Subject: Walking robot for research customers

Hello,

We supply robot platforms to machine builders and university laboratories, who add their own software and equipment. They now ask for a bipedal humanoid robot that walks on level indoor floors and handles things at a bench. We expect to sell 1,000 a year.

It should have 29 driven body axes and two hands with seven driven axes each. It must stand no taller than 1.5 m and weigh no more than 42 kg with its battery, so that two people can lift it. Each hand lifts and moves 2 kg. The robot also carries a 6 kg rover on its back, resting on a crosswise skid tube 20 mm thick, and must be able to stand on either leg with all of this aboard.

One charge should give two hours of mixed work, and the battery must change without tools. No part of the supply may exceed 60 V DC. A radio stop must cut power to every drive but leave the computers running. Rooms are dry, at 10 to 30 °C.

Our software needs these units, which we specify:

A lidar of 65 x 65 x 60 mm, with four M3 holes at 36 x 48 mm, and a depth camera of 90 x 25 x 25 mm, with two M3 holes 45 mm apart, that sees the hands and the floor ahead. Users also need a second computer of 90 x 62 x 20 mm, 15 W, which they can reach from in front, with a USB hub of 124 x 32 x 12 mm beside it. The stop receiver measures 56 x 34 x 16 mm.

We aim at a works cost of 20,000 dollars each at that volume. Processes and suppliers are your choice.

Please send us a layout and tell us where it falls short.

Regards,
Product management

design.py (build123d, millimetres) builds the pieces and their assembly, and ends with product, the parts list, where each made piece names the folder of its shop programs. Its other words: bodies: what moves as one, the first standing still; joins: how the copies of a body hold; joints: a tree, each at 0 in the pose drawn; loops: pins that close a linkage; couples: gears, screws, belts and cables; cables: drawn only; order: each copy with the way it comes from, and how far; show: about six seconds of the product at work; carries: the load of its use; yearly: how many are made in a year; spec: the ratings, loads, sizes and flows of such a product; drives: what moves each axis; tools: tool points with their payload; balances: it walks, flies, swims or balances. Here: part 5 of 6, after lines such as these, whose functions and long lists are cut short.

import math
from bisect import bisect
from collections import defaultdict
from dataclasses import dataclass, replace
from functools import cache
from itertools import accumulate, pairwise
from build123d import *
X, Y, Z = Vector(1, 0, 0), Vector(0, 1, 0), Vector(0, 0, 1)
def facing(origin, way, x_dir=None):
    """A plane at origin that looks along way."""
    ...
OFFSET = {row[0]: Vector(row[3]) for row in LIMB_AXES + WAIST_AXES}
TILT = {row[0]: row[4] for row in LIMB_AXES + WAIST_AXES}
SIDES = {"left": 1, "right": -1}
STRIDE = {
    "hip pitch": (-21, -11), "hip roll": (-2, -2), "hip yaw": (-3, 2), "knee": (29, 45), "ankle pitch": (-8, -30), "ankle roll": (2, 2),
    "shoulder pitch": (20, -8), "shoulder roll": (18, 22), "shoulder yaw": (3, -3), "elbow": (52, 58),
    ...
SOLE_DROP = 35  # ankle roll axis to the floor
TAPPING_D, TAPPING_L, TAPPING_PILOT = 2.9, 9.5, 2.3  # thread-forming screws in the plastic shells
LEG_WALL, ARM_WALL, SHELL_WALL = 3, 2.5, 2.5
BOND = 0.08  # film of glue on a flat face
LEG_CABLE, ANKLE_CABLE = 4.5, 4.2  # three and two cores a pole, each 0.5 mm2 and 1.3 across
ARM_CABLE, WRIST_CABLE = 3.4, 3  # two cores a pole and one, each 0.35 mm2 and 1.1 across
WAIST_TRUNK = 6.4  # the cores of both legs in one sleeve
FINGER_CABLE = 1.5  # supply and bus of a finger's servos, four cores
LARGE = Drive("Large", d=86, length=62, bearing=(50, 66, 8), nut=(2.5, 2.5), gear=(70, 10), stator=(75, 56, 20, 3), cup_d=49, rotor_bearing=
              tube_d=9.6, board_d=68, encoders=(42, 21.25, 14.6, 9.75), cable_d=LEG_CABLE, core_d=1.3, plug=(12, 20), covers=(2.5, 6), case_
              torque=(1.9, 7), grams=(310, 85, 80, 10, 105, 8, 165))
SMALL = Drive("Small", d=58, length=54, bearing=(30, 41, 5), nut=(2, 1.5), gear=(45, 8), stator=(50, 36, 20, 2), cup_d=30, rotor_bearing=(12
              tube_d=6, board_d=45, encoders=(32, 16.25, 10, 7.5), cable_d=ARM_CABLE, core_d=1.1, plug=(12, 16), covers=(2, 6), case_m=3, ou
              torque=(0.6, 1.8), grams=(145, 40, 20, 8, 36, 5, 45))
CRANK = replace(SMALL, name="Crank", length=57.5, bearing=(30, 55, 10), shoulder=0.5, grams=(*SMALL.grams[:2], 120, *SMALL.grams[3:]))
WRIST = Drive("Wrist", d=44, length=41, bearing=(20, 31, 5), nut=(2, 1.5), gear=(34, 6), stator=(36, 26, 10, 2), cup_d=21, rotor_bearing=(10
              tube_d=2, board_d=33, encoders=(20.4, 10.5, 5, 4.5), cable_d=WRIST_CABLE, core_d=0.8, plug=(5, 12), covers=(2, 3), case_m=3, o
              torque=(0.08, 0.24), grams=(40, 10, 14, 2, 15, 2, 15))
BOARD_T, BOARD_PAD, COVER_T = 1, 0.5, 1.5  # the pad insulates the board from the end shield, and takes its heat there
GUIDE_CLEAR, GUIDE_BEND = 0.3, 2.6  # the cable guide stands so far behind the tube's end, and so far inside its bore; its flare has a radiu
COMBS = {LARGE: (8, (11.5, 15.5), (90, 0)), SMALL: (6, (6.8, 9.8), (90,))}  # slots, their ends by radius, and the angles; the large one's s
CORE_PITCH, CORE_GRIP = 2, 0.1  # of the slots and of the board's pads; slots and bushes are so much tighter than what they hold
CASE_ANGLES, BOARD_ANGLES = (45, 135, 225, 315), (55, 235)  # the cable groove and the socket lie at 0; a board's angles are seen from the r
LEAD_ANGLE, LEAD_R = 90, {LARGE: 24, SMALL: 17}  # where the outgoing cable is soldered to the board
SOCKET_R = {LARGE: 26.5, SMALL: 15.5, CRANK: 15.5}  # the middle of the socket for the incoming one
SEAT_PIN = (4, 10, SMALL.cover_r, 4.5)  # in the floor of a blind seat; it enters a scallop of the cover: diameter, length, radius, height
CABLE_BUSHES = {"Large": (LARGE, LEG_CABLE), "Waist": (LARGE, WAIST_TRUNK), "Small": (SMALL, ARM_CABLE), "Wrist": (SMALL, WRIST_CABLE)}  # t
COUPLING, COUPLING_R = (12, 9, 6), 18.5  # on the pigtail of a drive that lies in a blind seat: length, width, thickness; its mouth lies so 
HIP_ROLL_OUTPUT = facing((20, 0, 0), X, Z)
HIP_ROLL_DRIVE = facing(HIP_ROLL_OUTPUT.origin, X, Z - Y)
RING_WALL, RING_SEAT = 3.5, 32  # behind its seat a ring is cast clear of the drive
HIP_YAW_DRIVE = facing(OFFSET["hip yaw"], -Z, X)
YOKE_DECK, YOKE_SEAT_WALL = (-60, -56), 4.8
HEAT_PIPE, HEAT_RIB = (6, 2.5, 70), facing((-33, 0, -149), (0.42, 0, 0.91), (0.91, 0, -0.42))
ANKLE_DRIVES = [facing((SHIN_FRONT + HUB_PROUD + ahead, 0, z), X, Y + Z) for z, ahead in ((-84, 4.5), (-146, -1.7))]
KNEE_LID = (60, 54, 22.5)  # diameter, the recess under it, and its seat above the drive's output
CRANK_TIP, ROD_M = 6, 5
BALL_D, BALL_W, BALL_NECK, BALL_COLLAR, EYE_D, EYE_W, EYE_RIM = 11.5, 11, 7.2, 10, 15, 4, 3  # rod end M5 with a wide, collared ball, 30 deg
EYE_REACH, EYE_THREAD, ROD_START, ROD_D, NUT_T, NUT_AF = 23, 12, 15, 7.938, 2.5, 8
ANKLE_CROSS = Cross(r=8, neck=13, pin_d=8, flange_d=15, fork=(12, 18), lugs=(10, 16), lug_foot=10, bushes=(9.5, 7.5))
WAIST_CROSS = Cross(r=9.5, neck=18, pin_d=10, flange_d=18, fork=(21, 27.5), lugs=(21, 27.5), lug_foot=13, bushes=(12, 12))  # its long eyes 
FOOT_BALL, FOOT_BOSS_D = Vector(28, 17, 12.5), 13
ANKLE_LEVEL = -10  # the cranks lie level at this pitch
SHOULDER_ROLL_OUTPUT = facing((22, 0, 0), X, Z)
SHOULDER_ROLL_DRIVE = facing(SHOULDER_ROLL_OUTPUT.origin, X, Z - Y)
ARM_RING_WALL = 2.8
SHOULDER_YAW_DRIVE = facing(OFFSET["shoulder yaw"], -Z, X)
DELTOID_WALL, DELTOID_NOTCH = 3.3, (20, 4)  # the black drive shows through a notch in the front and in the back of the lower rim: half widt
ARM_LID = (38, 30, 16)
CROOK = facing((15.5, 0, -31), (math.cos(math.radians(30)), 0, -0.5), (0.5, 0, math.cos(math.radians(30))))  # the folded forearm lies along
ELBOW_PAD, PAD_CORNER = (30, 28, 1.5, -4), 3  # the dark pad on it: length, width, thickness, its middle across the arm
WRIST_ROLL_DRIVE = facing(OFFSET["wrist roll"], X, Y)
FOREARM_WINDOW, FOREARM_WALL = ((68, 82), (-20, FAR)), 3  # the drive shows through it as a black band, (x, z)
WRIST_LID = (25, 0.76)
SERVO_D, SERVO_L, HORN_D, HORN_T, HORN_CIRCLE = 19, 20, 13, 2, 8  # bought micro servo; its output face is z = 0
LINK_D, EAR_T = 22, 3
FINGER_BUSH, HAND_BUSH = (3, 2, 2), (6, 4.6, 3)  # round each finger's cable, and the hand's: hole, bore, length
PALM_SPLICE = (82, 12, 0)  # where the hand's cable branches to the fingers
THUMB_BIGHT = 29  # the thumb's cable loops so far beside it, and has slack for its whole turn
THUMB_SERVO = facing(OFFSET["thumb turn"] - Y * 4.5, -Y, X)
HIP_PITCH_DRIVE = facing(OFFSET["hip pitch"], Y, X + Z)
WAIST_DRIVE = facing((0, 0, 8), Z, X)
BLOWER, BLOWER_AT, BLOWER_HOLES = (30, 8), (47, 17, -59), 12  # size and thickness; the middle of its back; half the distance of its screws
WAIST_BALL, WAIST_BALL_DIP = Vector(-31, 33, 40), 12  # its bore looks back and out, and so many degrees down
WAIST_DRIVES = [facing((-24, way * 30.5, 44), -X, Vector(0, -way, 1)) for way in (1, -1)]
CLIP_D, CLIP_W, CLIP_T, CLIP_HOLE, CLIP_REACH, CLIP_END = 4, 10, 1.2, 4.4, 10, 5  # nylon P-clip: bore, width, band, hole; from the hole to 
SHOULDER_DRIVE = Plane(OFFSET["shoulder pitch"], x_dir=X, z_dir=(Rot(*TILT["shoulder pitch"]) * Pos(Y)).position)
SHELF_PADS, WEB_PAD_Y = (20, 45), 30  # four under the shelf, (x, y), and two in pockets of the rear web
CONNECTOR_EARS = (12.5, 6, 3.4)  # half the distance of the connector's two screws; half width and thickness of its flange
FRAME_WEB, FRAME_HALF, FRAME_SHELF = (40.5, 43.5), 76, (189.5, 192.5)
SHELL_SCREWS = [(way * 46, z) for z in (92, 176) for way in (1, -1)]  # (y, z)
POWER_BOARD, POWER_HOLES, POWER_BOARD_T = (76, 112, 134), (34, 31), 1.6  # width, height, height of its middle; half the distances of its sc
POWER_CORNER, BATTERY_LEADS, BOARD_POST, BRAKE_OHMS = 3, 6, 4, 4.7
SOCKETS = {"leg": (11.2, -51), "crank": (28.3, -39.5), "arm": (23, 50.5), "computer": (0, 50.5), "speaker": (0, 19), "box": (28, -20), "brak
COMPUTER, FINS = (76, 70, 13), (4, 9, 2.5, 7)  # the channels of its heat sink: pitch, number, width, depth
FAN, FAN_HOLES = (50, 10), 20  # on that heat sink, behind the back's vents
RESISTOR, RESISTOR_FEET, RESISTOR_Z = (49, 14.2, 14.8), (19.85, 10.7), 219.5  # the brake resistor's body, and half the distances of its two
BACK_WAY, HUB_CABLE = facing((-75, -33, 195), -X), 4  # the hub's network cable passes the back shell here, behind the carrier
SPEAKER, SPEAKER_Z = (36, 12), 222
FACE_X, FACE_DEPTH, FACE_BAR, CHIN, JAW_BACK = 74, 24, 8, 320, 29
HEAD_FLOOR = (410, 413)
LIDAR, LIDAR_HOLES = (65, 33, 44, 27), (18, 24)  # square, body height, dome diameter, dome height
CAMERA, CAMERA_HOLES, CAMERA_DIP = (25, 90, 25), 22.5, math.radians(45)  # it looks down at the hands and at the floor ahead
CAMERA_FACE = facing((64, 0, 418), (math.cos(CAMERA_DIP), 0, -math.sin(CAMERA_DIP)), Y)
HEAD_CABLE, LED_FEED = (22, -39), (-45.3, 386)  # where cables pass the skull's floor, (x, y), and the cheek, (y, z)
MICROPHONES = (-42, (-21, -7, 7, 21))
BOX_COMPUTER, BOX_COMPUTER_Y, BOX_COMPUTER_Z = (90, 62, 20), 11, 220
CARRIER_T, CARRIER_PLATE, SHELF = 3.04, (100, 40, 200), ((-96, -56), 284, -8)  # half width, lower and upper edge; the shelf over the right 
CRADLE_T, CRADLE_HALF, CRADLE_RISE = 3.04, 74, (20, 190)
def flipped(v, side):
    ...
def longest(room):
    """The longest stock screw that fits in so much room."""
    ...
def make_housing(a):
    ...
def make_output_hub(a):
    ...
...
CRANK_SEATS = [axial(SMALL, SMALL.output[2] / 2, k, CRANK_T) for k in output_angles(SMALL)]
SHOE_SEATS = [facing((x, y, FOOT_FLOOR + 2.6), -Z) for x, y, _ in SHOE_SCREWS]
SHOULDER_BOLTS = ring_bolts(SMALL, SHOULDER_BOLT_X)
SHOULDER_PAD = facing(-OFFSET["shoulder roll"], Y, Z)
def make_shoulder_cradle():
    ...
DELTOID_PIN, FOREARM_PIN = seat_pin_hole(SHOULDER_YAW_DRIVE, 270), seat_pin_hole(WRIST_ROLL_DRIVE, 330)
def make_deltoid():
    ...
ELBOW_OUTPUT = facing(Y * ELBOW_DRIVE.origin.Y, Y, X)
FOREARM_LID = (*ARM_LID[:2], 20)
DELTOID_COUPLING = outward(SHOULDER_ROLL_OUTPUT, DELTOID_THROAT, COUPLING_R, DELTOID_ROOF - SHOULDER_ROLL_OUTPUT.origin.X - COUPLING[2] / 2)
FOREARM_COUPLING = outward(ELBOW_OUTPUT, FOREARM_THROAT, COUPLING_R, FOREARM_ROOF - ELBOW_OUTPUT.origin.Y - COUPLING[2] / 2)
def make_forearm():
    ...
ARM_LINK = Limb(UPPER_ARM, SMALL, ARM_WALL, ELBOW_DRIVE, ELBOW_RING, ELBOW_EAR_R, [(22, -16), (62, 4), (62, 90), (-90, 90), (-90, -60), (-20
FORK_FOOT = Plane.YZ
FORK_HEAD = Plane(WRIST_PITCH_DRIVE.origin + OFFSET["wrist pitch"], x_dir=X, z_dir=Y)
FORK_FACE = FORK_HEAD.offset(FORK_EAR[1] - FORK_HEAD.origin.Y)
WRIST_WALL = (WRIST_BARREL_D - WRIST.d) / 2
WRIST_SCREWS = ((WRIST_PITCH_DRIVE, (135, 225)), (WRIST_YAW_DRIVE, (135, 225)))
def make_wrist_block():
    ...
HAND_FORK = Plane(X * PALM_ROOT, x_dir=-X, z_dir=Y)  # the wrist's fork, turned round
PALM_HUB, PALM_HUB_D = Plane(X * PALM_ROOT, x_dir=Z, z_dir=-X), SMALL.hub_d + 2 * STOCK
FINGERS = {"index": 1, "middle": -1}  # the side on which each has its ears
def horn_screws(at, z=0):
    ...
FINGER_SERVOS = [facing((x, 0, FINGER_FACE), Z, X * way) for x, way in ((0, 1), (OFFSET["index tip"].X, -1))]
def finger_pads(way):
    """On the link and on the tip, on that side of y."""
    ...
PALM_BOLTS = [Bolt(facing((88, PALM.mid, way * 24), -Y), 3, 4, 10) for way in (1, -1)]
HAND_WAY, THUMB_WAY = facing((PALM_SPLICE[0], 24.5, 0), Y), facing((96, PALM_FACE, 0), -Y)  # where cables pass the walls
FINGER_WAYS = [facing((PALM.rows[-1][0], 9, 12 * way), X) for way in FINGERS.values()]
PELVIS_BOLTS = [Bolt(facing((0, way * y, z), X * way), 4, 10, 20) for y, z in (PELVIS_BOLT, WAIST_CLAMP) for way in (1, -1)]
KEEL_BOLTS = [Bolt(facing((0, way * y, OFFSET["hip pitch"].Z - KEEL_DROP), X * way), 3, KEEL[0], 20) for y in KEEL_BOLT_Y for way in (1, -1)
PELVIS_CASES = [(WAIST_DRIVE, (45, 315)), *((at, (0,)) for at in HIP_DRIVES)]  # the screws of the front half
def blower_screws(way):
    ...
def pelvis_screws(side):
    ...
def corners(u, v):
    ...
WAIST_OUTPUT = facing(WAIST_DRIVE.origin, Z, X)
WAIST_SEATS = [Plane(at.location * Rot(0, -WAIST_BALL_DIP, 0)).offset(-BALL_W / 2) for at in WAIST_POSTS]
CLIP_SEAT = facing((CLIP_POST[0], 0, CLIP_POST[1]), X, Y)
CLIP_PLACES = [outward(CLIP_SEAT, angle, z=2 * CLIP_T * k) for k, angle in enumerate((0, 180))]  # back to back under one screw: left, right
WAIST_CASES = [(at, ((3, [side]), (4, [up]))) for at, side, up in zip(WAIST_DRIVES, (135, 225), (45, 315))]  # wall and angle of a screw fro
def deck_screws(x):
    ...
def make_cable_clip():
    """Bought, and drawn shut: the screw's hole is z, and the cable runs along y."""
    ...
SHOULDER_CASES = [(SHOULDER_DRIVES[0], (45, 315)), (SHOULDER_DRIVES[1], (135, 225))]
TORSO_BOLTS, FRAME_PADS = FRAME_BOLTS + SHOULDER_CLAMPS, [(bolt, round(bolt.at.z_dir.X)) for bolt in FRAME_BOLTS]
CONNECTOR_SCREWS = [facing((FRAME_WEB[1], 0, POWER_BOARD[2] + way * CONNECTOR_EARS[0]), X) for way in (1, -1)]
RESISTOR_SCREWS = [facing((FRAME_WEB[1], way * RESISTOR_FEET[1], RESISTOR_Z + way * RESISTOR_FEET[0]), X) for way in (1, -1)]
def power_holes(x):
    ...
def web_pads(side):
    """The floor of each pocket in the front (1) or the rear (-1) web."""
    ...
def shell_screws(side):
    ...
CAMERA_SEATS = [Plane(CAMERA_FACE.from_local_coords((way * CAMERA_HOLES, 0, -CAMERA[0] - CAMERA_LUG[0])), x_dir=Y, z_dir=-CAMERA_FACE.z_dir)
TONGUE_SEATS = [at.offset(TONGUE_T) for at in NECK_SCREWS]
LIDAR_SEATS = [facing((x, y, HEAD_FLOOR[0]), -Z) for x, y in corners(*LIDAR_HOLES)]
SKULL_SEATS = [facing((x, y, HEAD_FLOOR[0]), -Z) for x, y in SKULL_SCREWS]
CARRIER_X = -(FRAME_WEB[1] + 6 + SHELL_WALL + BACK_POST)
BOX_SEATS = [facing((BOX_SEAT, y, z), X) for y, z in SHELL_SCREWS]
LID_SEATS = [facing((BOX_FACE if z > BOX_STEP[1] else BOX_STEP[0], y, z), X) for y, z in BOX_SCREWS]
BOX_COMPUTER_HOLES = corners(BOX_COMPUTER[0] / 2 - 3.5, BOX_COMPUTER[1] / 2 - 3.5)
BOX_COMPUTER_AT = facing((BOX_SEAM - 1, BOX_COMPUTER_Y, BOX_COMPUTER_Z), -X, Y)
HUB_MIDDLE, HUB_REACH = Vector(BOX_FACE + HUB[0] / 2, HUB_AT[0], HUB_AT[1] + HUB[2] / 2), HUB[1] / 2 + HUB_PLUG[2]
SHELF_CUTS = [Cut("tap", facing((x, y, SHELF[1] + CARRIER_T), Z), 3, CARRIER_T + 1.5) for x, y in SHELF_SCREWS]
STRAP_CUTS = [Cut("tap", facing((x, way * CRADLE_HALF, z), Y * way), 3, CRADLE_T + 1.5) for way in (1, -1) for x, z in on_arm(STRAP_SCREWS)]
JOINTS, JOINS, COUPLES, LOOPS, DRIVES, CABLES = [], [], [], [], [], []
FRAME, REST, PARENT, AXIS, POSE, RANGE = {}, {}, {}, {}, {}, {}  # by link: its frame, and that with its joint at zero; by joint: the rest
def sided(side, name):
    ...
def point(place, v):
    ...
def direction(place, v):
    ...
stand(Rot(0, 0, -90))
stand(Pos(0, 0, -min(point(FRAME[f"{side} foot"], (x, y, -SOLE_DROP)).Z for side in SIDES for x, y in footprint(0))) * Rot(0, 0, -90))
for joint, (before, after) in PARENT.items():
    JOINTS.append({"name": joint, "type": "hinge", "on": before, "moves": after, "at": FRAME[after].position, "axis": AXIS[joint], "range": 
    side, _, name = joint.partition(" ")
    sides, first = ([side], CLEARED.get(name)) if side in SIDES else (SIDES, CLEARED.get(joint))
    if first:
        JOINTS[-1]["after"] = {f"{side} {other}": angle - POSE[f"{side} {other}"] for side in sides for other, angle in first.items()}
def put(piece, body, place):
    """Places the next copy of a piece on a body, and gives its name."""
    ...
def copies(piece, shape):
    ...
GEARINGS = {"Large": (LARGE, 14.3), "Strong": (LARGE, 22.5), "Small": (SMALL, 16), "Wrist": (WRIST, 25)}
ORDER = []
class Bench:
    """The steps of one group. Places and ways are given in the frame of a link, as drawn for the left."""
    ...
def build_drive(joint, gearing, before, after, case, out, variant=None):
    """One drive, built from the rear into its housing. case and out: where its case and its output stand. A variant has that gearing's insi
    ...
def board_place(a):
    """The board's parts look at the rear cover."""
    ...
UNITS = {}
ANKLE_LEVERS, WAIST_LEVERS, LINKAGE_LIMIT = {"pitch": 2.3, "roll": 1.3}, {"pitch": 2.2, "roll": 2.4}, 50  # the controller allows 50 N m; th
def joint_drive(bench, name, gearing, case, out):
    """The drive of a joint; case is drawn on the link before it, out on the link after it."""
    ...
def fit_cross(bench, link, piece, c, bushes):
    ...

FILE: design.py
def crank_angle(case, ball, length):
    """Where a crank on that drive stands, from its rest, when its rod reaches the ball."""
    miss = lambda angle: (point(case * Rot(0, 0, angle), CRANK_BALL) - ball).length - length
    low, high = -70, 70
    for _ in range(40):
        middle = (low + high) / 2
        low, high = (middle, high) if miss(middle) * miss(low) > 0 else (low, middle)
    return low


def crank_drive(bench, name, link, at, rest, seat, to, length):
    """A small drive for a crank. rest: the crank's way when level; seat: the ball's place on the link that it moves."""
    joint, body = sided(bench.side, name), sided(bench.side, link)
    level, ball = bench.place(link, facing(at.origin, at.z_dir, rest)), bench.place(to, seat)
    out = level * Rot(0, 0, crank_angle(level, ball.position, length))
    JOINTS.append({"name": joint, "type": "hinge", "on": body, "moves": joint, "at": out.position, "axis": direction(out, Z)})
    drive = build_drive(joint, "Small", body, joint, bench.place(link, at), out, CRANK)
    drive.balls, drive.moved, drive.length = (out * Pos(CRANK_BALL), ball), sided(bench.side, to), length
    return drive


def fit_crank(bench, drive, link, at, *screws):
    """The drive goes into its seat from behind, and then takes its crank. screws: a wall, and the angles in it."""
    bench.take(drive, link, -at.z_dir, 80)
    for wall, angles in screws:
        bench.case_screws(CRANK, link, at, wall, angles)
    bench.step([put("Crank", drive.after, drive.out)], direction(drive.out, Z), 20)
    bench.screw("ISO10642", 3, 10, drive.after, [drive.out * seat.location for seat in CRANK_SEATS])


def fit_rod(bench, drive, piece, lift=0):
    """The rod from a crank to the link that it moves, with an eye, a nut and a screw at each end. lift: how far it is lowered into the shoe."""
    body, (top, foot) = f"{drive.after} rod", drive.balls
    group, along = Bench(body), (foot.position - top.position).normalized()
    group.step([put(piece, body, facing(top.position, along).location)])
    for ball, way, owner in ((top, along, drive.after), (foot, -along, drive.moved)):
        bore = direction(ball, Z)
        eye = Plane(ball.position, x_dir=way, z_dir=bore - way * bore.dot(way)).location
        group.step([put("Lock nut", body, facing(ball.position + way * (ROD_START - NUT_T), way).location)], -way, 10)
        group.step([put("Rod eye", body, eye), put("Rod ball", owner, ball)], -way, 20)
    ORDER.append({"group": body, "steps": group.steps})
    bench.steps.append({"put": [f"@{body}"], "path": [direction(top, Z) * 6 + direction(foot, Z) * 2, -along * lift, direction(top, Z) * 50] if lift else [(direction(top, Z) + direction(foot, Z)) * 25]})
    bench.screw("ISO4762", ROD_M, 16, drive.after, [top * Pos(0, 0, BALL_W / 2)])
    bench.screw("ISO4762", ROD_M, 20 if lift else 25, drive.moved, [foot * Pos(0, 0, BALL_W / 2)])
    JOINTS.append({"name": body, "type": "ball", "on": drive.after, "moves": body, "at": top.position, "axis": direction(top, Z), "range": {"tilt": [-30, 30], "lean": [-30, 30], "turn": [-90, 90]}})
    LOOPS.append({"between": [body, drive.moved], "type": "ball", "at": foot.position, "axis": direction(foot, Z)})


def parallel(levers, drives):
    """Two drives that share two axes. levers: by axis, its torque over one drive's when both work on it."""
    for (joint, lever), other, drive in zip(levers.items(), reversed(levers), drives):
        rated, peak, speed = (drive.rating[word] for word in ("rated", "peak", "speed"))
        DRIVES.append({"joint": joint, "with": other, **drive.rating, "rated": round(rated * lever, 1), "peak": min(round(peak * lever, 1), LINKAGE_LIMIT), "speed": round(2 * speed / lever)})

def fit_limb(bench, limb, link, name, joint, gearing, out):
    """The adapter on the last output, the shell clamped over it, the next drive in the shell's ring, and the cover."""
    a = limb.a
    adapter = bench.fit("Thigh adapter" if a is LARGE else "Arm adapter", link, -Z, 30, limb.top)
    bench.output_screws(a, link, limb.top, adapter)
    shell = bench.fit(name, link, -Z, 30, handed=True)
    bench.bolts(link, [limb.pinch_bolt])
    JOINS.append([adapter, shell, "clamp"])
    bench.screws("ISO10642", a.case_m, 20 if a is LARGE else 16, link, limb.collar_screws)
    bench.take(drive := joint_drive(bench, joint, gearing, limb.drive, out), link, -Y, 70)
    if limb.clamps:
        bench.bolts(link, limb.ring_bolts)
        JOINS.append([drive.housing, shell, "clamp"])
    bench.case_screws(a, link, limb.drive, (limb.ring[1] - a.d) / 2, limb.screw_angles)
    if limb.rib:
        bench.glue(shell, "Heat pipe", link, -Y, 40, Plane(limb.rib.origin - Y * HEAT_PIPE[1] / 2, limb.rib.x_dir, limb.rib.z_dir))
    bench.fit(f"{name} cover", link, -Y, 40, handed=True)
    bench.bolts(link, limb.bolts)
    return shell


def fit_lid(bench, piece, link, at, lid, ear):
    bench.glue(ear, piece, link, at.z_dir, 15, at.offset(lid[2]))  # with a peelable silicone, as the wrist's lids, so that the screws under it can be reached


FOOT_SEATS = [facing(flipped(FOOT_BALL, side), Y * way, X) for side, way in SIDES.items()]
LEVEL_FOOT = Pos(ANKLE) * Rot(0, ANKLE_LEVEL, 0) * Pos(OFFSET["ankle roll"])
ANKLE_RODS = [round((point(facing(at.origin, X, Y * way).location, CRANK_BALL) - point(LEVEL_FOOT, seat.origin)).length) for at, way, seat in zip(ANKLE_DRIVES, (1, -1), FOOT_SEATS)]
WAIST_ROD = round((point(facing(WAIST_DRIVES[0].origin, -X, Y).location, CRANK_BALL) + OFFSET["waist roll"] + OFFSET["waist pitch"] - WAIST_BALL).length)


def build_shin(side):
    """Shin, ankle and foot."""
    foot, bench = Bench(f"{side} foot", side), Bench(f"{side} shin", side)
    plate = foot.fit("Foot plate", "foot")
    fit_cross(foot, "ankle", "Cross", ANKLE_CROSS, ("Pitch bush", "Roll bush"))
    JOINS.append([foot.fit("Roll pin", "foot", -X, 45, facing(-X * ANKLE_CROSS.lugs[1], X)), plate, "press"])
    foot.fit("Shoe", "foot", Z, 70)
    foot.screws("TAPPING", TAPPING_D, 32, "foot", SHOE_SEATS[:2])
    foot.screws("TAPPING", TAPPING_D, 13, "foot", SHOE_SEATS[2:])
    foot.glue(plate, "Sole", "foot", -Z, 10, Plane.XY.offset(-SOLE_DROP))
    bench.shin = bench.fit("Shin", "shin", handed=True)
    drives = [crank_drive(bench, f"{name} ankle crank", "shin", at, Y * way, seat, "foot", length)
              for name, at, way, seat, length in zip(("upper", "lower"), ANKLE_DRIVES, (1, -1), FOOT_SEATS, ANKLE_RODS)]
    for drive, at in zip(drives, ANKLE_DRIVES):
        fit_crank(bench, drive, "shin", at, (SHIN_WALL, ANKLE_ANGLES))
    parallel({f"{side} ankle {axis}": lever for axis, lever in ANKLE_LEVERS.items()}, drives)
    bench.take(foot, "shin", -Z, 50)
    JOINS.append([bench.fit("Pitch pin", "shin", Y, 45, facing(ANKLE - Y * ANKLE_CROSS.fork[1], Y)), bench.shin, "press"])
    for drive, piece in zip(drives, ("Long rod", "Short rod")):
        fit_rod(bench, drive, piece, lift=28)
    bench.fit("Shin cover", "shin", X, 50)
    bench.screws("TAPPING", TAPPING_D, 22, "shin", SHIN_COVER_SEATS)
    return bench


def fit_ring(bench, link, name, gearing, pad, case, output, bolts, wall):
    """Cradle, roll drive and cap of a hip or shoulder, which are drawn about the roll axis."""
    a, roll = GEARINGS[gearing][0], Pos(OFFSET[f"{link} roll"]) * (Rot(*TILT["hip roll"]) if link == "hip" else Rot())
    on_link = lambda at: Plane(roll * at.location)
    cradle = bench.fit(f"{name} cradle", link, Y, 30, roll, handed=True)
    bench.output_screws(a, link, on_link(pad), cradle)
    bench.take(drive := joint_drive(bench, f"{link} roll", gearing, on_link(case), output), link, Y, 60)
    cap = bench.fit(f"{name} cap", link, Y, 60, roll, "x")
    bench.screws("ISO4762", bolts[0].m, bolts[0].length, link, [on_link(bolt.seat) for bolt in bolts])
    bench.case_screws(a, link, on_link(facing(output.origin, X, Y)), wall, (0,))
    JOINS.extend([drive.housing, half, "clamp"] for half in (cradle, cap))


def fit_leg(main, side):
    bench, leg = Bench("", side), Bench(f"{side} leg", side)
    bench.steps = main.steps
    fit_ring(bench, "hip", "Hip", "Strong", HIP_PAD, HIP_ROLL_DRIVE, HIP_ROLL_OUTPUT, HIP_BOLTS, RING_WALL)
    yoke = bench.fit("Hip yoke", "upper thigh", X, 70, handed=True)
    bench.output_screws(LARGE, "upper thigh", HIP_ROLL_OUTPUT, yoke)
    leg.take(yaw := joint_drive(leg, "hip yaw", "Large", HIP_YAW_DRIVE, Limb.top), "thigh", Z, 0)
    fit_limb(leg, THIGH_LINK, "thigh", "Thigh", "knee", "Strong", KNEE_OUTPUT)
    leg.take(shin := build_shin(side), "shin", Y, 90)
    leg.output_screws(LARGE, "shin", KNEE_OUTPUT, shin.shin)
    fit_lid(leg, "Knee lid", "shin", KNEE_OUTPUT, KNEE_LID, shin.shin)
    bench.take(leg, "upper thigh", X, 120)
    bench.case_screws(LARGE, "upper thigh", HIP_YAW_DRIVE, YOKE_SEAT_WALL, YAW_KEYS)
    bench.fit("Hip shell", "upper thigh", X, 70, handed=True)
    bench.bolts("upper thigh", YOKE_BOLTS + YAW_CLAMPS)
    JOINS.append([yaw.housing, yoke, "clamp"])


def fit_servo(bench, name, link, at, holder):
    """A finger's servo: its case in holder, on that link, and its horn on the other link of the joint."""
    joint, body = sided(bench.side, name), sided(bench.side, link)
    other = next(end for end in PARENT[joint] if end != body)
    case = bench.place(link, at)
    spin = POSE[joint] * AXIS[joint].dot(direction(case, Z)) * (1 if other == PARENT[joint][1] else -1)
    parts = [put("Finger servo", body, case), put("Finger servo horn", other, horn := case * Rot(0, 0, spin))]
    bench.step(parts, direction(case, Z), 30)
    JOINS.append([parts[0], holder, "glue"])
    DRIVES.append({"joint": joint, "by": parts, "rated": 0.5, "peak": 1.4, "speed": 680, "brake": False})
    return lambda to, sunk=0: to.screw("ISO4762", 2, 6 - 2 * bool(sunk), other, [horn * seat.location for seat in horn_screws(Plane.XY, EAR_T - sunk)])


def build_finger(side, name, way):
    """way: the side on which its ears lie."""
    bench, flip = Bench(f"{side} {name}", side), Rot(90 - 90 * way, 0, 0)
    link = bench.fit("Finger link", name, at=flip)
    bench.root, tip = (fit_servo(bench, f"{name} {end}", name, Plane(flip * at.location), link) for end, at in zip(("root", "tip"), FINGER_SERVOS))
    end = bench.fit("Finger tip", f"{name} end", Z * way, 30, flip)
    tip(bench)
    for to, body, at in zip((link, end), (name, f"{name} end"), finger_pads(1 if name == "thumb" else -1)):
        bench.glue(to, "Finger pad", body, at.z_dir, 3, at)
    return bench


def build_hand(side):
    bench = Bench(f"{side} hand", side)
    palm = bench.fit("Palm", "hand", turn="x")
    thumb_turn = fit_servo(bench, "thumb turn", "hand", THUMB_SERVO, palm)
    cover = bench.fit("Palm cover", "hand", -Y, 40, turn="x")
    bench.bolts("hand", PALM_BOLTS)
    JOINS.append([bench.fit("Hand cable bush", "hand", Y, 10, HAND_WAY.offset(-HAND_BUSH[2])), palm, "press"])
    for at, wall in zip((*FINGER_WAYS, THUMB_WAY), (palm, palm, cover)):
        JOINS.append([bench.fit("Finger cable bush", "hand", at.z_dir, 5, at.offset(-FINGER_BUSH[2])), wall, "press"])
    bench.fork = bench.fit("Wrist fork", "hand", -X, 20, HAND_FORK, "x")
    bench.output_screws(SMALL, "hand", PALM_HUB)
    bench.fit("Thumb base", "thumb base", -Y, 40, turn="z")
    thumb_turn(bench, 1.6)
    for name, way in (*FINGERS.items(), ("thumb", 1)):
        bench.take(finger := build_finger(side, name, way), name, X, 40)
        finger.root(bench)
    return bench


def fit_seat_pin(bench, link, hole, to):
    _, length, _, height = SEAT_PIN
    JOINS.append([bench.fit("Seat pin", link, hole.at.z_dir, SMALL.length + length, hole.at.offset(height - length)), to, "press"])


def build_arm(side):
    """From the deltoid to the finger tips."""
    bench, wrist, fore = Bench(f"{side} arm", side), Bench(f"{side} wrist", side), Bench(f"{side} forearm", side)
    wrist.fit("Wrist block", "wrist", handed=True)
    for name, (at, angles), out in zip(("wrist pitch", "wrist yaw"), WRIST_SCREWS, (None, Plane(HAND_FORK.location * FORK_HEAD.location))):
        joint = sided(side, name)
        if out:
            drive = joint_drive(wrist, name, "Wrist", at, out)
        else:  # the pitch drive rides in the block, and its output is held by the fork before it
            drive = build_drive(joint, "Wrist", *PARENT[joint][::-1], wrist.place("wrist", at), wrist.place("wrist fork", FORK_HEAD))
            COUPLES[-1]["ratio"] *= -1
            DRIVES.append({"joint": joint, **drive.rating})
        wrist.take(drive, "wrist", -at.z_dir, 50)
        wrist.case_screws(WRIST, "wrist", at, WRIST_WALL, angles)
    wrist.take(hand := build_hand(side), "hand", Z, 60)
    wrist.output_screws(WRIST, "hand", Plane(HAND_FORK.location * FORK_HEAD.location))
    wrist.glue(hand.fork, "Wrist lid", "hand", Z, 10, HAND_FORK.location * FORK_FACE.offset(-WRIST_LID[1]).location)

    fore.link = fore.fit("Forearm", "forearm", handed=True)
    fit_seat_pin(fore, "forearm", FOREARM_PIN, fore.link)
    fore.take(joint_drive(fore, "wrist roll", "Small", WRIST_ROLL_DRIVE, FORK_FOOT), "forearm", X, 60)
    fore.case_screws(SMALL, "forearm", WRIST_ROLL_DRIVE, FOREARM_WALL, CASE_ANGLES)
    fore.glue(fore.link, "Cable coupling", "forearm", -Y, 40, FOREARM_COUPLING)
    fork = fore.fit("Wrist fork", "wrist fork", X, 20, turn="x")
    fore.output_screws(SMALL, "wrist fork", FORK_FOOT, fork, "Wrist")
    fore.take(wrist, "wrist fork", -Y, 70)
    fore.output_screws(WRIST, "wrist fork", FORK_HEAD)
    fore.glue(fork, "Wrist lid", "wrist fork", Y, 10, FORK_FACE.offset(-WRIST_LID[1]))

    bench.deltoid = bench.fit("Deltoid", "deltoid", handed=True)
    fit_seat_pin(bench, "deltoid", DELTOID_PIN, bench.deltoid)
    bench.take(joint_drive(bench, "shoulder yaw", "Small", SHOULDER_YAW_DRIVE, Limb.top), "deltoid", -Z, 70)
    bench.case_screws(SMALL, "deltoid", SHOULDER_YAW_DRIVE, DELTOID_WALL, CASE_ANGLES)
    bench.glue(bench.deltoid, "Cable coupling", "deltoid", -X, 40, DELTOID_COUPLING)
    shell = fit_limb(bench, ARM_LINK, "upper arm", "Upper arm", "elbow", "Small", ELBOW_OUTPUT)
    bench.glue(shell, "Elbow pad", "upper arm", X, 20, Plane(CROOK.origin + Y * ELBOW_PAD[3], CROOK.x_dir, CROOK.z_dir))
    bench.take(fore, "forearm", Y, 90)
    bench.output_screws(SMALL, "forearm", ELBOW_OUTPUT, fore.link)
    fit_lid(bench, "Arm lid", "forearm", ELBOW_OUTPUT, FOREARM_LID, fore.link)
    return bench


def fit_arm(main, side):
    bench = Bench("", side)
    bench.steps = main.steps
    fit_ring(bench, "shoulder", "Shoulder", "Small", SHOULDER_PAD, SHOULDER_ROLL_DRIVE, SHOULDER_ROLL_OUTPUT, SHOULDER_BOLTS, ARM_RING_WALL)
    bench.take(arm := build_arm(side), "deltoid", X, 100)
    bench.output_screws(SMALL, "deltoid", SHOULDER_ROLL_OUTPUT, arm.deltoid)
    fit_lid(bench, "Arm lid", "deltoid", SHOULDER_ROLL_OUTPUT, ARM_LID, arm.deltoid)


HALF_TURN = Rot(0, 0, 180)


def fit_halves(bench, piece, link, drives, cases, wall, bolts):
    """Two like castings, behind and in front, round their drives."""
    rear = bench.fit(piece, link, -X, 60, HALF_TURN)
    for drive in drives:
        bench.take(drive, link, X, 60)
    front = bench.fit(piece, link, X, 60)
    bench.bolts(link, bolts)
    JOINS.extend([drive.housing, rear, "clamp"] for drive in drives)
    for at, angles in cases:
        bench.case_screws(drives[0].a, link, at, wall(at), [*angles, *(angle + 180 for angle in angles)])
    return front, rear


def fit_pelvis(main):
    drives = [joint_drive(main, "waist yaw", "Large", WAIST_DRIVE, WAIST_OUTPUT)]
    roll = Pos(OFFSET["hip roll"]) * Rot(*TILT["hip roll"])
    drives += [joint_drive(Bench("", side), "hip pitch", "Large", HIP_PITCH_DRIVE, Plane(roll * HIP_PAD.location)) for side in SIDES]
    fit_halves(main, "Pelvis frame", "pelvis", drives, PELVIS_CASES, lambda at: RING_WALL - 0.5 * (at is WAIST_DRIVE), PELVIS_BOLTS + KEEL_BOLTS)
    x, y, z = BLOWER_AT
    for way in (1, -1):
        main.fit("Blower", "pelvis", -X, 30, facing((-x, way * y, z), -X))
        main.screws("ISO4762", 2, 12, "pelvis", [HALF_TURN * at.offset(BLOWER[1]).location for at in blower_screws(-way)])
    for row, (piece, up) in enumerate((("Inertial sensor", 1), ("Blower converter", -1))):
        main.fit(piece, "pelvis", X, 30, facing((x, 0, z + up * BLOWER_HOLES), X, Y))
        main.screws("ISO4762", 2, 6, "pelvis", [blower_screws(way)[row].offset(2) for way in (1, -1)])
    for name, side in (("Front", 1), ("Rear", -1)):
        main.fit(f"{name} pelvis cover", "pelvis", X * side, 70)
        main.screws("ISO4762", 3, 8, "pelvis", [at.offset(SHELL_WALL) for at in pelvis_screws(side)])


def fit_torso(main):
    yoke = main.fit("Waist yoke", "waist", Z, 20)
    main.output_screws(LARGE, "waist", WAIST_OUTPUT, yoke, "Waist")
    fit_cross(main, "waist cross", "Waist cross", WAIST_CROSS, ("Waist bush", "Waist bush"))
    JOINS.append([main.fit("Waist pin", "waist", -X, 70, facing(OFFSET["waist roll"] - X * WAIST_CROSS.lugs[1], X)), yoke, "press"])
    waist = Bench("waist drives")
    housing = waist.fit("Waist housing", "torso")
    drives = [crank_drive(waist, f"{side} waist crank", "torso", at, Y * way, seat.offset(BALL_W / 2), "waist", WAIST_ROD) for (side, way), at, seat in zip(SIDES.items(), WAIST_DRIVES, WAIST_SEATS)]
    for drive, (at, screws) in zip(drives, WAIST_CASES):
        fit_crank(waist, drive, "torso", at, *screws)
    parallel({f"waist {axis}": lever for axis, lever in WAIST_LEVERS.items()}, drives)
    main.take(waist, "torso", Z, 60)
    JOINS.append([main.fit("Waist pin", "torso", Y, 90, facing(-Y * WAIST_CROSS.fork[1], Y)), housing, "press"])
    for drive in drives:
        fit_rod(main, drive, "Waist rod")
    for at in CLIP_PLACES:
        main.fit("Cable clip", "torso", X, 20, at)
    main.screws("ISO7380", 4, 12, "torso", [CLIP_SEAT.offset(4 * CLIP_T)])
    drives = [joint_drive(Bench("", side), "shoulder pitch", "Small", SHOULDER_DRIVE, Plane(Pos(OFFSET["shoulder roll"]) * SHOULDER_PAD.location)) for side in SIDES]
    front, rear = fit_halves(main, "Torso frame", "torso", drives, SHOULDER_CASES, lambda at: 3, TORSO_BOLTS)
    main.screws("ISO4762", 4, 12, "torso", [at for way in (1, -1) for at in deck_screws(way * FRAME_WEB[1])])
    for x, y in corners(*SHELF_PADS):
        main.glue(front if x > 0 else rear, "Battery pad", "torso", -Z, 10, facing((x, y, FRAME_SHELF[0]), -Z, Y))
    for at in web_pads(-1):
        main.glue(rear, "Battery pad", "torso", X, 10, at)
    on_posts = lambda side: facing((side * (FRAME_WEB[1] + BOARD_POST), 0, POWER_BOARD[2]), X * side, Y)
    connector = main.fit("Battery connector", "torso", X, 30)
    main.screws("ISO10642", 3, 6, "torso", [at.offset(CONNECTOR_EARS[2]) for at in CONNECTOR_SCREWS])
    JOINS.append([connector, main.fit("Power board", "torso", X, 30, on_posts(1)), "solder"])
    main.fit("Computer", "torso", -X, 30, on_posts(-1))
    for side, thick in ((1, POWER_BOARD_T), (-1, 3)):
        main.screws("ISO4762", 3, longest(thick + 5), "torso", [at.offset(BOARD_POST + thick) for at in power_holes(side * FRAME_WEB[1])])
    fan = on_posts(-1).offset(COMPUTER[2])
    main.fit("Computer fan", "torso", -X, 30, fan)
    main.screws("ISO4762", 3, 8, "torso", [fan.location * Pos(u, v, 3) for u, v in corners(FAN_HOLES, FAN_HOLES)])
    main.fit("Brake resistor", "torso", -X, 30, facing((-FRAME_WEB[1], 0, RESISTOR_Z), -X, -Z))
    main.screws("ISO4762", 3, 8, "torso", [HALF_TURN * at.offset(2).location for at in RESISTOR_SCREWS])
    main.glue(front, "Speaker", "torso", X, 30, facing((FRAME_WEB[1], 0, SPEAKER_Z), X))
    for name, side, post in (("Chest", 1, "Short"), ("Back", -1, "Long")):
        shell = main.fit(f"{name} shell", "torso", X * side, 90)
        for at in shell_screws(side):
            main.fit("Shell sleeve", "torso", X * side, 40, at)
            main.fit(f"{post} standoff", "torso", X * side, 40, at.offset(SHELL_WALL))
    JOINS.append([main.fit("Shell cable bush", "torso", -X, 10, BACK_WAY.offset(-SMALL.output[3])), shell, "press"])
    battery = main.fit("Battery", "torso", Y, 200)
    JOINS.extend([battery, half, "snap"] for half in (front, rear))  # the pack's own sprung latches, let go at its grip


def fit_head(main):
    head = Bench("head")
    frame = head.fit("Head frame", "torso")
    camera = head.fit("Camera", "torso", X, 60)
    head.screws("ISO4762", 3, 6, "torso", CAMERA_SEATS)
    head.glue(camera, "Lens mask", "torso", CAMERA_FACE.z_dir, 10, CAMERA_FACE)
    head.glue(frame, "Microphone array", "torso", Z, 30, Plane((MICROPHONES[0], 0, HEAD_FLOOR[1])))
    head.fit("Lidar", "torso", Z, 60, Plane.XY.offset(HEAD_FLOOR[1]))
    head.screws("ISO7380", 3, 8, "torso", LIDAR_SEATS)
    skull = head.fit("Skull", "torso", Z, 60)
    head.screws("TAPPING", TAPPING_D, 38, "torso", SKULL_SEATS)
    for piece, to in (("LED strip", frame), ("Light ring", frame), ("Visor", skull)):
        head.glue(to, piece, "torso", X, 20, Plane.YZ.offset(FACE_X + BOND))
    main.fit("Neck", "torso", Z, 60)
    main.take(head, "torso", Z, 40)
    main.screws("ISO4762", 4, 16, "torso", TONGUE_SEATS)


def fit_additions(main):
    main.fit("Chest box", "torso", X, 70)
    main.screws("ISO4762", 4, 12, "torso", [at.offset(SHELL_WALL) for at in BOX_SEATS])
    lid = Bench("box lid")
    face = lid.fit("Box lid", "torso")
    lid.fit("Box computer", "torso", -X, 30, BOX_COMPUTER_AT)
    lid.screws("TAPPING", TAPPING_D, TAPPING_L, "torso", [BOX_COMPUTER_AT.location * Pos(u, v, 3) for u, v in BOX_COMPUTER_HOLES])
    main.take(lid, "torso", X, 40)
    main.screws("TAPPING", TAPPING_D, 16, "torso", LID_SEATS[:4])
    main.screws("TAPPING", TAPPING_D, 13, "torso", LID_SEATS[4:])
    main.glue(face, "Hub", "torso", X, 20)
    main.fit("Carrier plate", "torso", -X, 110)
    main.fit("Cradle", "torso", -X, 30)
    main.screws("ISO4762", 4, 16, "torso", [facing((CARRIER_X - CARRIER_T - CRADLE_T, y, z), -X) for y, z in SHELL_SCREWS])
    for way in (1, -1):
        main.fit("Skid strap", "torso", Y * way, 30, facing((0, way * CRADLE_HALF + CRADLE_T * (way > 0), 0), -Y))
    main.screws("ISO4762", 3, 8, "torso", [cut.at.offset(CRADLE_T) for cut in STRAP_CUTS])
    main.fit("Stop receiver", "torso", Z, 30, Plane(sum((cut.at.origin for cut in SHELF_CUTS), Vector()) / 2))
    main.screws("ISO4762", 3, 6, "torso", [cut.at.offset(3) for cut in SHELF_CUTS])


MAIN = Bench("robot")
fit_pelvis(MAIN)
for side in SIDES:
    fit_leg(MAIN, side)
fit_torso(MAIN)
for side in SIDES:
    fit_arm(MAIN, side)
fit_head(MAIN)
fit_additions(MAIN)
ORDER += MAIN.steps

# ======================================================================== Cables


def cable(d, side, *runs, **how):
    """runs: a link, then the corners that lie on it."""
    bodies, points = [], []
    for run in runs:
        if isinstance(run, str):
            body = sided(side, run)
        else:
            bodies.append(body)
            points.append(point(FRAME[body], flipped(Vector(run), side)))
    lay(d, bodies, points, **how)


def lay(d, bodies, points, bend=0, finish="black rubber"):
    """Each corner is rounded to three diameters, or to bend."""
    legs = [b - a for a, b in pairwise(points)]
    turns = [0, *(math.tan(math.radians(a.get_angle(b) / 2)) + 1e-6 for a, b in pairwise(legs)), 0]
    through = [[bodies[0], points[0], legs[0].normalized()]]
    for k, (before, after) in enumerate(pairwise(legs), 1):
        r = min(bend or 3.2 * d, 0.97 * before.length / (turns[k - 1] + turns[k]), 0.97 * after.length / (turns[k] + turns[k + 1]))
        through += [[bodies[k], points[k] + leg.normalized() * (way * r * turns[k]), leg.normalized()] for way, leg in ((-1, before), (1, after))]
    CABLES.append({"d": d, "finish": finish, "through": [*through, [bodies[-1], points[-1], legs[-1].normalized()]]})


def leads(side, link, apart, *corners):
    """A red and a black lead side by side."""
    for way, colour in ((1, "red"), (-1, "black")):
        cable(1, side, link, *(Vector(corner) + apart * (0.55 * way) for corner in corners), finish=f"{colour} rubber")


def beside(corners, offset):
    """The corners of a cable that runs beside these, in one loom with them; offset is square to the first leg."""
    corners, offset = [Vector(corner) for corner in corners], Vector(offset)
    legs, out = [(b - a).normalized() for a, b in pairwise(corners)], [corners[0] + offset]
    for corner, (before, after) in zip(corners[1:], pairwise([*legs, legs[-1]])):
        mitre = offset.dot(after) / (1 + before.dot(after))
        out.append(corner + offset - before * mitre)
        offset -= (before + after) * mitre
    return out


def cores(drive, *corners):
    """corners: on the board, and so high above it."""
    points = [point(drive.case * board_place(drive.a), Vector(corner) + Z * BOARD_T) for corner in corners]
    lay(drive.a.core_d, [drive.before] * len(points), points, bend=(GUIDE_BEND + 0.5) * drive.a.core_d, finish="red rubber")


for joint, drive in UNITS.items():
    if (a := drive.a) in SOCKET_R:
        rim, core = (a.d - a.cable_d) / 2, a.core_d
        cores(drive, (rim, 0, -4 * core), (rim, 0, 1), (SOCKET_R[a] + 4, 0, 1))
    if a in COMBS:
        slot, comb, level = CORE_PITCH / 2, COMBS[a][1][1], guide_levels(a)[1] + core / 2 + 0.05
        inside, landed = math.sqrt(((guide_bore(a) - core) / 2 - 0.05) ** 2 - slot ** 2), core / 2 + 0.1
        cores(drive, (slot, inside, -5), (slot, inside, level), (slot, comb + 1.3 * core, level), (slot, LEAD_R[a] - 2 * core, landed), (slot, LEAD_R[a] + 1, landed))
        if joint == "waist yaw":  # the left leg's cores land on its pads and go on from its socket; the right leg's pass the second comb, and leave by the notch
            cores(drive, (inside, -slot, -5), (inside, -slot, level), (comb + 5, -slot, level), (comb + 12, -slot, level - 2.4), (rim, -slot, level - 2.4), (rim, -slot, level + 3.5))


def on_power_board(socket, beyond=0):
    """The mouth of a socket, so far above its middle."""
    y, z = SOCKETS[socket]
    return FRAME_WEB[1] + BOARD_POST + POWER_BOARD_T + 2.2, y, POWER_BOARD[2] + z + beyond


def coupled(at):
    """The cable's end in a coupling, and the start of the pigtail behind it."""
    return at.origin + at.x_dir * COUPLING[0] / 2, at.origin + at.x_dir * COUPLING[0]


TRUNK_FORK = WAIST_OUTPUT.origin.Z + LARGE.output[3] + 1
cable(WAIST_TRUNK, "", "waist", (0, 0, TRUNK_FORK), "pelvis", (0, 0, -43))

for side, clip in zip(SIDES, CLIP_PLACES):
    # From its clip each leg's cable hangs free through the waist housing, close by the pitch axis; its bight in front takes up the tilt
    x = clip.origin.X + CLIP_D / 2 + CLIP_T
    cable(LEG_CABLE, side, "torso", on_power_board("leg", -5), (x, CLIP_REACH, 68), (x, CLIP_REACH, 52), (53, 6, 22), (19, 10, 18), (15, 14, -2), "waist", (13, 15, 31), (0.7, 0.7, 20), (0.7, 0.7, TRUNK_FORK - 3), bend=14)
    # Each drive hands supply and bus on to the next, through its tube and into that one's groove
    cable(LEG_CABLE, side, "pelvis", (40.7, 2.3, -54.5), (40.7, 5, -62), (29, 8, -74))
    cable(LEG_CABLE, side, "pelvis", (0, 13, -103), "hip", (0, 9.7, 0), (-5.2, 21.4, 0.6), (-22.6, 23, -4.9), (-36, 23.2, -7.7))
    cable(LEG_CABLE, side, "hip", (-31, 52, -36), "upper thigh", (48, 0, 0), (65.7, 0, -45), (65.7, 0, -72))
    cable(LEG_CABLE, side, "upper thigh", (25, 0, -72.5), "thigh", (0, 0, -40), (-30, -9, -119), (-51.4, -12, -145), (-51.8, -44, -145.5))
    cable(LEG_CABLE, side, "thigh", (-78, -41.5, -177), "shin", (0, 27, 0), (0, 25, -27), (-17, 23, -48), (-19, 19.5, -64), bend=13.6)
    cable(ANKLE_CABLE, side, "shin", (-21, 19.4, -64.6), (-36, 21, -64.6), (-41, 21, -126.6), (-26, 19.4, -126.6))
    cable(ARM_CABLE, side, "torso", on_power_board("crank", -5), (52, 28, 78), (48, 19, 66), (40, 11.2, 63.3), (28, 11.2, 63.3))
    cable(ARM_CABLE, side, "torso", on_power_board("arm", 5), (54, 30, 217.9), (27.3, 30, 217.9), (27.3, 54, 224.8))
    cable(ARM_CABLE, side, "torso", (0, 58.2, 226), "shoulder", (0, 5.9, 0), (-1.4, 16.2, 7.8), (-13.1, 18.5, 5.2), (-26, 18.7, 5.3), bend=10.4)
    cable(ARM_CABLE, side, "deltoid", coupled(DELTOID_COUPLING)[1], (32.5, 4.9, -35), (27.3, 6, -45), (27.3, 6, -55))
    cable(ARM_CABLE, side, "shoulder", (-21.5, 38, -14), "deltoid", (34.3, 0, 0), coupled(DELTOID_COUPLING)[0], bend=10.3)
    cable(ARM_CABLE, side, "deltoid", (0, 6, -59.5), "upper arm", (0, 0, -18), (-4, -5, -40), (3.7, -7, -56.1), (3.7, -36, -56.1))
    cable(ARM_CABLE, side, "upper arm", (16, -31.5, -80.5), "forearm", (0, 27.5, 0), coupled(FOREARM_COUPLING)[0], bend=10.3)
    cable(ARM_CABLE, side, "forearm", coupled(FOREARM_COUPLING)[1], (34, 27.8, -6), (43, 29.3, -10), (52, 29.3, -10))
    cable(WRIST_CABLE, side, "forearm", (56.5, 2, -10), "wrist fork", (12, 0, 0), (11.5, -32, 0), "wrist", (20.5, -32, 0), (20.5, -14, 0))
    cable(2, side, "wrist", (20.7, -20.5, -2), (20, -29, -9), (22, -20, -29), (25.3, 0, -29), (25.3, 0, -14))
    # The hand is fed from the wrist's yaw drive by a loop outside. Supply and bus go from the palm to the thumb's turning servo and to each root, and on from there to the tip
    cable(3, side, "wrist", (28, 3, -20), (31, 6, -34), (58, 34, -32), (66, 88, -10), "hand", (62, 88, 0), (82, 48, 0), PALM_SPLICE, bend=22)
    for name, way in FINGERS.items():
        cable(FINGER_CABLE, side, "hand", PALM_SPLICE, (97, 9, 12 * way), (116, 9, 12 * way), name, (23, 0, -19.5 * way), (23, 0, -9 * way), (SERVO_D / 2, 0, -9 * way))
    cable(FINGER_CABLE, side, "hand", PALM_SPLICE, (THUMB_SERVO.origin.X + SERVO_D / 2, *PALM_SPLICE[1:]))
    cable(FINGER_CABLE, side, "hand", PALM_SPLICE, (96, 9, 0), (96, -12, 0), "thumb", (23, 14, -THUMB_BIGHT), (23, 0, -THUMB_BIGHT), (23, 0, -9), (SERVO_D / 2, 0, -9))
    for name, way in (*FINGERS.items(), ("thumb", 1)):
        cable(FINGER_CABLE, side, name, (SERVO_D / 2, 0, -5 * way), (OFFSET["index tip"].X - SERVO_D / 2, 0, -5 * way))
    leads(side, "pelvis", Y, (BLOWER_AT[0], 14, -68), (32, 14, -57), (-BLOWER_AT[0], 14, -57))
COMPUTER_TOP = POWER_BOARD[2] + COMPUTER[1] / 2
cable(3, "", "torso", on_power_board("computer", 5), (59, -10, 206), (59, -25, 232), (-56, -25, 232), (-56, -25, COMPUTER_TOP))
cable(3, "", "torso", on_power_board("brake", 5), (57, -26, 180), (57, -33, 210), (57, -33, 234), (-50, -33, 234), (-50, -RESISTOR[1] / 2, 234))
leads("", "torso", Y, (-66, 10, POWER_BOARD[2] + FAN[0] / 2), (-66, 10, 165), (-FRAME_WEB[1] - BOARD_POST - COMPUTER[2], 10, 165))
leads("", "torso", Y, (55, 0, 204), (55, 0, 160), (53, 0, POWER_BOARD[2] + SOCKETS["speaker"][1]))

# Lidar, camera, microphones and light each have their own cable from the computer, side by side through the neck
NECK_LOOM = [(-54, 28, 200), (-54, 28, 230), (-12, 28, 230), (0, 0, 262), (0, 0, 347), (16, -30, 358), (*HEAD_CABLE, 385), (*HEAD_CABLE, 417)]
LIGHT_FORK = (42, *LED_FEED)
HEAD_CABLES = [  # diameter, its port by y, its place in the loom, how many of the loom's corners it follows, and the rest of its way
    (4, 19, (0, -2.7, 0), 8, [(22, -42, 428), (22, -LIDAR[0] / 2, 438)]),
    (3.5, 30, (2.2, 1.5, 0), 8, [(20, -37, 445), (37.5, -36, 445), CAMERA_FACE.from_local_coords((-35, 0, -CAMERA[0]))]),
    (2.5, 25, (-2.2, 1.4, 0), 8, [(18, -42, 426), (4, -46.5, 426), (-20, -45, 425), (MICROPHONES[0], -38, 416), (MICROPHONES[0], -26, HEAD_FLOOR[1] + 1.5)]),
    (2, 36, (-0.3, 3.7, 0), 6, [(30, -45, 382), LIGHT_FORK]),
]
for d, port, offset, count, rest in HEAD_CABLES:
    cable(d, "", "torso", (-54, port, COMPUTER_TOP), (-54, port, COMPUTER_TOP + 10), *beside(NECK_LOOM, offset)[:count], *rest)
leads("", "torso", Z, LIGHT_FORK, (FACE_X, *LED_FEED))

# From the waist yaw's socket to the pelvis's converter, and the bus to the inertial sensor, which has its 12 V from that converter
cable(2.5, "", "pelvis", (41, 0, -55), (36, 0, -72), (BLOWER_AT[0], 0, -72))
cable(2, "", "pelvis", (41, 0, -51), (BLOWER_AT[0], 0, -51))
cable(3, "", "pelvis", (50, 0, -63), (50, 0, -55))

# From the box socket: 12 V to the box computer, and the light cable, with 12 V and the stop loop, unbroken to the receiver
BOX_SOCKET, BOX_PORTS = Vector(on_power_board("box")) + X * 4.7, BOX_COMPUTER_Z - BOX_COMPUTER[1] / 2
cable(3, "", "torso", BOX_SOCKET + Y * 2, (55, 33, 60), (47, 33, 3), (88, 31, 5), (90, 31, BOX_PORTS))
cable(5, "", "torso", BOX_SOCKET - Y * 2, (55, 27, 60), (43, 27, 3), (71, 8, 2), (88, -20, 31), (92, -57, 70), (92, -57, 195), (92, -37, 240), (92, -37, 322), (40, -79, 322), (20, -79, 295), (-10, -79, 295), bend=30, finish="#d8d8d4 rubber")
# The hub has its 5 V by USB from the box computer, and joins that to the robot's computer by its network cable
cable(HUB_CABLE, "", "torso", HUB_MIDDLE + Y * HUB_REACH, (119, 108, 34), (85, 85, -45), (92, 20, -40), (92, 20, BOX_PORTS), bend=25)
cable(HUB_CABLE, "", "torso", HUB_MIDDLE - Y * HUB_REACH, (119, -100, 42), (74, -89, 95), (68, -88, 262), (40, -88, 289), (0, -86, 280), (-70, -84, 278), (-89, -60, 220),
      *(BACK_WAY.offset(out).origin for out in (14.5, 1.5, -7, -21)), (-54, BACK_WAY.origin.Y, COMPUTER_TOP), bend=35)
cable(3, "right", "torso", (-24, 93, 295), (-24, 170, 285), "deltoid", (-16, 38, -20), (-8, 41, -88), "upper arm", (-10, 66, -14), (-10, 62, -48), (0, 34, -58), "forearm", (10, 46, 0), (40, 76, -5), (76, 68, -10), (75, 31, -10), bend=16)



def posture(seconds, **angles):
    """One move of the show."""
    move = dict.fromkeys(POSE, 0)
    for name, angle in angles.items():
        name = name.replace("_", " ")
        for side, value in zip(SIDES if name in STRIDE else [""], angle if isinstance(angle, tuple) else (angle, angle)):
            move[sided(side, name)] = value - POSE[sided(side, name)]
    return {"move": move, "seconds": seconds}


OPEN_HAND = dict(thumb_root=-10, thumb_tip=15, index_root=-5, index_tip=-10, middle_root=-5, middle_tip=-10)
SHOW = [
    {"light": True, "seconds": 0.2},
    posture(0.9, hip_pitch=(-21, -62), knee=(29, 115), ankle_pitch=(-8, -5), hip_roll=(-2, 8), hip_yaw=(-3, 12), ankle_roll=(2, -8), waist_yaw=-12, shoulder_pitch=(-35, 25), shoulder_roll=28, elbow=(5, 45)),
    posture(0.7, hip_pitch=-21, knee=29, ankle_pitch=-8, hip_yaw=-3, shoulder_pitch=0, shoulder_roll=28, elbow=30),
    posture(0.9, hip_pitch=(-62, -21), knee=(115, 29), ankle_pitch=(-5, -8), hip_roll=(8, -2), hip_yaw=(12, -3), ankle_roll=(-8, 2), waist_yaw=12, shoulder_pitch=(25, -35), shoulder_roll=28, elbow=(45, 5)),
    posture(1.2, hip_pitch=-21, knee=29, ankle_pitch=-8, hip_yaw=-3, waist_yaw=35, waist_roll=10, shoulder_pitch=(-70, -110), shoulder_roll=(30, 45), shoulder_yaw=(20, -30), elbow=(20, 10),
            wrist_roll=70, wrist_pitch=-35, wrist_yaw=30, **OPEN_HAND),
    posture(1.3, hip_pitch=-21, knee=29, ankle_pitch=-8, hip_yaw=-3, waist_yaw=0, waist_pitch=27, shoulder_pitch=-30, shoulder_roll=35, elbow=15, wrist_roll=-40, wrist_pitch=25, wrist_yaw=-20,
            thumb_turn=35, **OPEN_HAND),
    posture(0.8, **OPEN_HAND),
    posture(0.5),
]

if __name__ == "__main__":
    assembly = Compound(children=[
        *copies("Large housing", make_housing(LARGE)),  # Large housing
        *copies("Large drive cover", make_drive_cover(LARGE)),  # Large drive cover
        *copies("Large end shield", make_end_shield(LARGE)),  # Large end shield
        *copies("Large output hub", make_output_hub(LARGE)),  # Large output hub
        *copies("Large rotor shaft", make_rotor_shaft(LARGE)),  # Large rotor shaft
        *copies("Large cable tube", make_cable_tube(LARGE)),  # Large cable tube
        *copies("Large ring nut", make_ring_nut(LARGE)),  # Large ring nut
        *copies("Large driver board", make_driver_board(LARGE)),  # Large driver board
        *copies("Large board pad", make_board_pad(LARGE)),  # Large board pad
        *copies("Large stator", make_stator(LARGE)),  # Large stator
        *copies("Large magnet ring", make_magnet_ring(LARGE)),  # Large magnet ring
        *copies("Large output bearing outer ring", make_bearing_ring(LARGE.bearing, LARGE.z_bearing, outer=True)),  # Large output bearing outer ring
        *copies("Large rotor bearing outer ring", make_bearing_ring(LARGE.rotor_bearing, LARGE.z_journal, outer=True)),  # Large rotor bearing outer ring
        *copies("Large output bearing inner ring", make_bearing_ring(LARGE.bearing, LARGE.z_bearing, outer=False)),  # Large output bearing inner ring
        *copies("Large rotor bearing inner ring", make_bearing_ring(LARGE.rotor_bearing, LARGE.z_journal, outer=False)),  # Large rotor bearing inner ring
        *copies("Large rotor encoder ring", make_rotor_target(LARGE)),  # Large rotor encoder ring
        *copies("Large output encoder ring", make_output_target(LARGE)),  # Large output encoder ring
        *copies("Small housing", make_housing(SMALL)),  # Small housing
        *copies("Small drive cover", make_drive_cover(SMALL)),  # Small drive cover
        *copies("Small end shield", make_end_shield(SMALL)),  # Small end shield
        *copies("Small output hub", make_output_hub(SMALL)),  # Small output hub
        *copies("Small rotor shaft", make_rotor_shaft(SMALL)),  # Small rotor shaft
        *copies("Small cable tube", make_cable_tube(SMALL)),  # Small cable tube
        *copies("Small ring nut", make_ring_nut(SMALL)),  # Small ring nut
        *copies("Small driver board", make_driver_board(SMALL)),  # Small driver board
        *copies("Small board pad", make_board_pad(SMALL)),  # Small board pad
        *copies("Small stator", make_stator(SMALL)),  # Small stator
        *copies("Small magnet ring", make_magnet_ring(SMALL)),  # Small magnet ring
        *copies("Small output bearing outer ring", make_bearing_ring(SMALL.bearing, SMALL.z_bearing, outer=True)),  # Small output bearing outer ring
        *copies("Small rotor bearing outer ring", make_bearing_ring(SMALL.rotor_bearing, SMALL.z_journal, outer=True)),  # Small rotor bearing outer ring
        *copies("Small output bearing inner ring", make_bearing_ring(SMALL.bearing, SMALL.z_bearing, outer=False)),  # Small output bearing inner ring
        *copies("Small rotor bearing inner ring", make_bearing_ring(SMALL.rotor_bearing, SMALL.z_journal, outer=False)),  # Small rotor bearing inner ring
        *copies("Small rotor encoder ring", make_rotor_target(SMALL)),  # Small rotor encoder ring
        *copies("Small output encoder ring", make_output_target(SMALL)),  # Small output encoder ring
        *copies("Wrist housing", make_housing(WRIST)),  # Wrist housing
        *copies("Wrist drive cover", make_drive_cover(WRIST)),  # Wrist drive cover
        *copies("Wrist end shield", make_end_shield(WRIST)),  # Wrist end shield
        *copies("Wrist output hub", make_output_hub(WRIST)),  # Wrist output hub
        *copies("Wrist rotor shaft", make_rotor_shaft(WRIST)),  # Wrist rotor shaft
        *copies("Wrist cable tube", make_cable_tube(WRIST)),  # Wrist cable tube
        *copies("Wrist ring nut", make_ring_nut(WRIST)),  # Wrist ring nut
        *copies("Wrist driver board", make_driver_board(WRIST)),  # Wrist driver board
        *copies("Wrist board pad", make_board_pad(WRIST)),  # Wrist board pad
        *copies("Wrist stator", make_stator(WRIST)),  # Wrist stator
        *copies("Wrist magnet ring", make_magnet_ring(WRIST)),  # Wrist magnet ring
        *copies("Wrist output bearing outer ring", make_bearing_ring(WRIST.bearing, WRIST.z_bearing, outer=True)),  # Wrist output bearing outer ring
        *copies("Wrist rotor bearing outer ring", make_bearing_ring(WRIST.rotor_bearing, WRIST.z_journal, outer=True)),  # Wrist rotor bearing outer ring
        *copies("Wrist output bearing inner ring", make_bearing_ring(WRIST.bearing, WRIST.z_bearing, outer=False)),  # Wrist output bearing inner ring
        *copies("Wrist rotor bearing inner ring", make_bearing_ring(WRIST.rotor_bearing, WRIST.z_journal, outer=False)),  # Wrist rotor bearing inner ring
        *copies("Wrist rotor encoder ring", make_rotor_target(WRIST)),  # Wrist rotor encoder ring
        *copies("Wrist output encoder ring", make_output_target(WRIST)),  # Wrist output encoder ring
        *copies("Crank housing", make_housing(CRANK)),  # Crank housing
        *copies("Crank drive cover", make_drive_cover(CRANK)),  # Crank drive cover
        *copies("Crank output hub", make_output_hub(CRANK)),  # Crank output hub
        *copies("Crank cable tube", make_cable_tube(CRANK)),  # Crank cable tube
        *copies("Crank output bearing outer ring", make_bearing_ring(CRANK.bearing, CRANK.z_bearing, outer=True)),  # Crank output bearing outer ring
        *copies("Crank output bearing inner ring", make_bearing_ring(CRANK.bearing, CRANK.z_bearing, outer=False)),  # Crank output bearing inner ring
        *copies("Large cable bush", make_cable_bush(*CABLE_BUSHES["Large"])),  # Large cable bush
        *copies("Waist cable bush", make_cable_bush(*CABLE_BUSHES["Waist"])),  # Waist cable bush
        *copies("Small cable bush", make_cable_bush(*CABLE_BUSHES["Small"])),  # Small cable bush
        *copies("Wrist cable bush", make_cable_bush(*CABLE_BUSHES["Wrist"])),  # Wrist cable bush
        *copies("Shell cable bush", make_cable_bush(SMALL, HUB_CABLE)),  # Shell cable bush
        *copies("Cable coupling", make_coupling()),  # Cable coupling
        *copies("Cable clip", make_cable_clip()),  # Cable clip
        *copies("Finger cable bush", make_grommet(*FINGER_BUSH)),  # Finger cable bush
        *copies("Hand cable bush", make_grommet(*HAND_BUSH)),  # Hand cable bush
        *copies("Large cable guide", make_cable_guide(LARGE)),  # Large cable guide
        *copies("Small cable guide", make_cable_guide(SMALL)),  # Small cable guide
        *copies("Large ring gears", make_ring_gears(LARGE)),  # Large ring gears
        *copies("Large sun", make_sun(LARGE)),  # Large sun
        *copies("Large carrier", make_carrier(LARGE)),  # Large carrier
        *copies("Strong ring gears", make_ring_gears(LARGE)),  # Strong ring gears
        *copies("Strong sun", make_sun(LARGE)),  # Strong sun
        *copies("Strong carrier", make_carrier(LARGE)),  # Strong carrier
        *copies("Small ring gears", make_ring_gears(SMALL)),  # Small ring gears
        *copies("Small sun", make_sun(SMALL)),  # Small sun
        *copies("Small carrier", make_carrier(SMALL)),  # Small carrier
        *copies("Wrist ring gears", make_ring_gears(WRIST)),  # Wrist ring gears
        *copies("Wrist sun", make_sun(WRIST)),  # Wrist sun
        *copies("Wrist carrier", make_carrier(WRIST)),  # Wrist carrier
        *copies("Left hip cradle", make_hip_cradle()),  # Left hip cradle
        *copies("Left hip yoke", make_hip_yoke()),  # Left hip yoke
        *copies("Left hip shell", make_hip_shell()),  # Left hip shell
        *copies("Left thigh", make_limb_shell(THIGH_LINK)),  # Left thigh
        *copies("Left thigh cover", make_limb_cover(THIGH_LINK)),  # Left thigh cover
        *copies("Left shin", make_shin()),  # Left shin
        *copies("Left shoulder cradle", make_shoulder_cradle()),  # Left shoulder cradle
        *copies("Left deltoid", make_deltoid()),  # Left deltoid
        *copies("Left upper arm", make_limb_shell(ARM_LINK)),  # Left upper arm
        *copies("Left upper arm cover", make_limb_cover(ARM_LINK)),  # Left upper arm cover
        *copies("Left forearm", make_forearm()),  # Left forearm
        *copies("Left wrist block", make_wrist_block()),  # Left wrist block
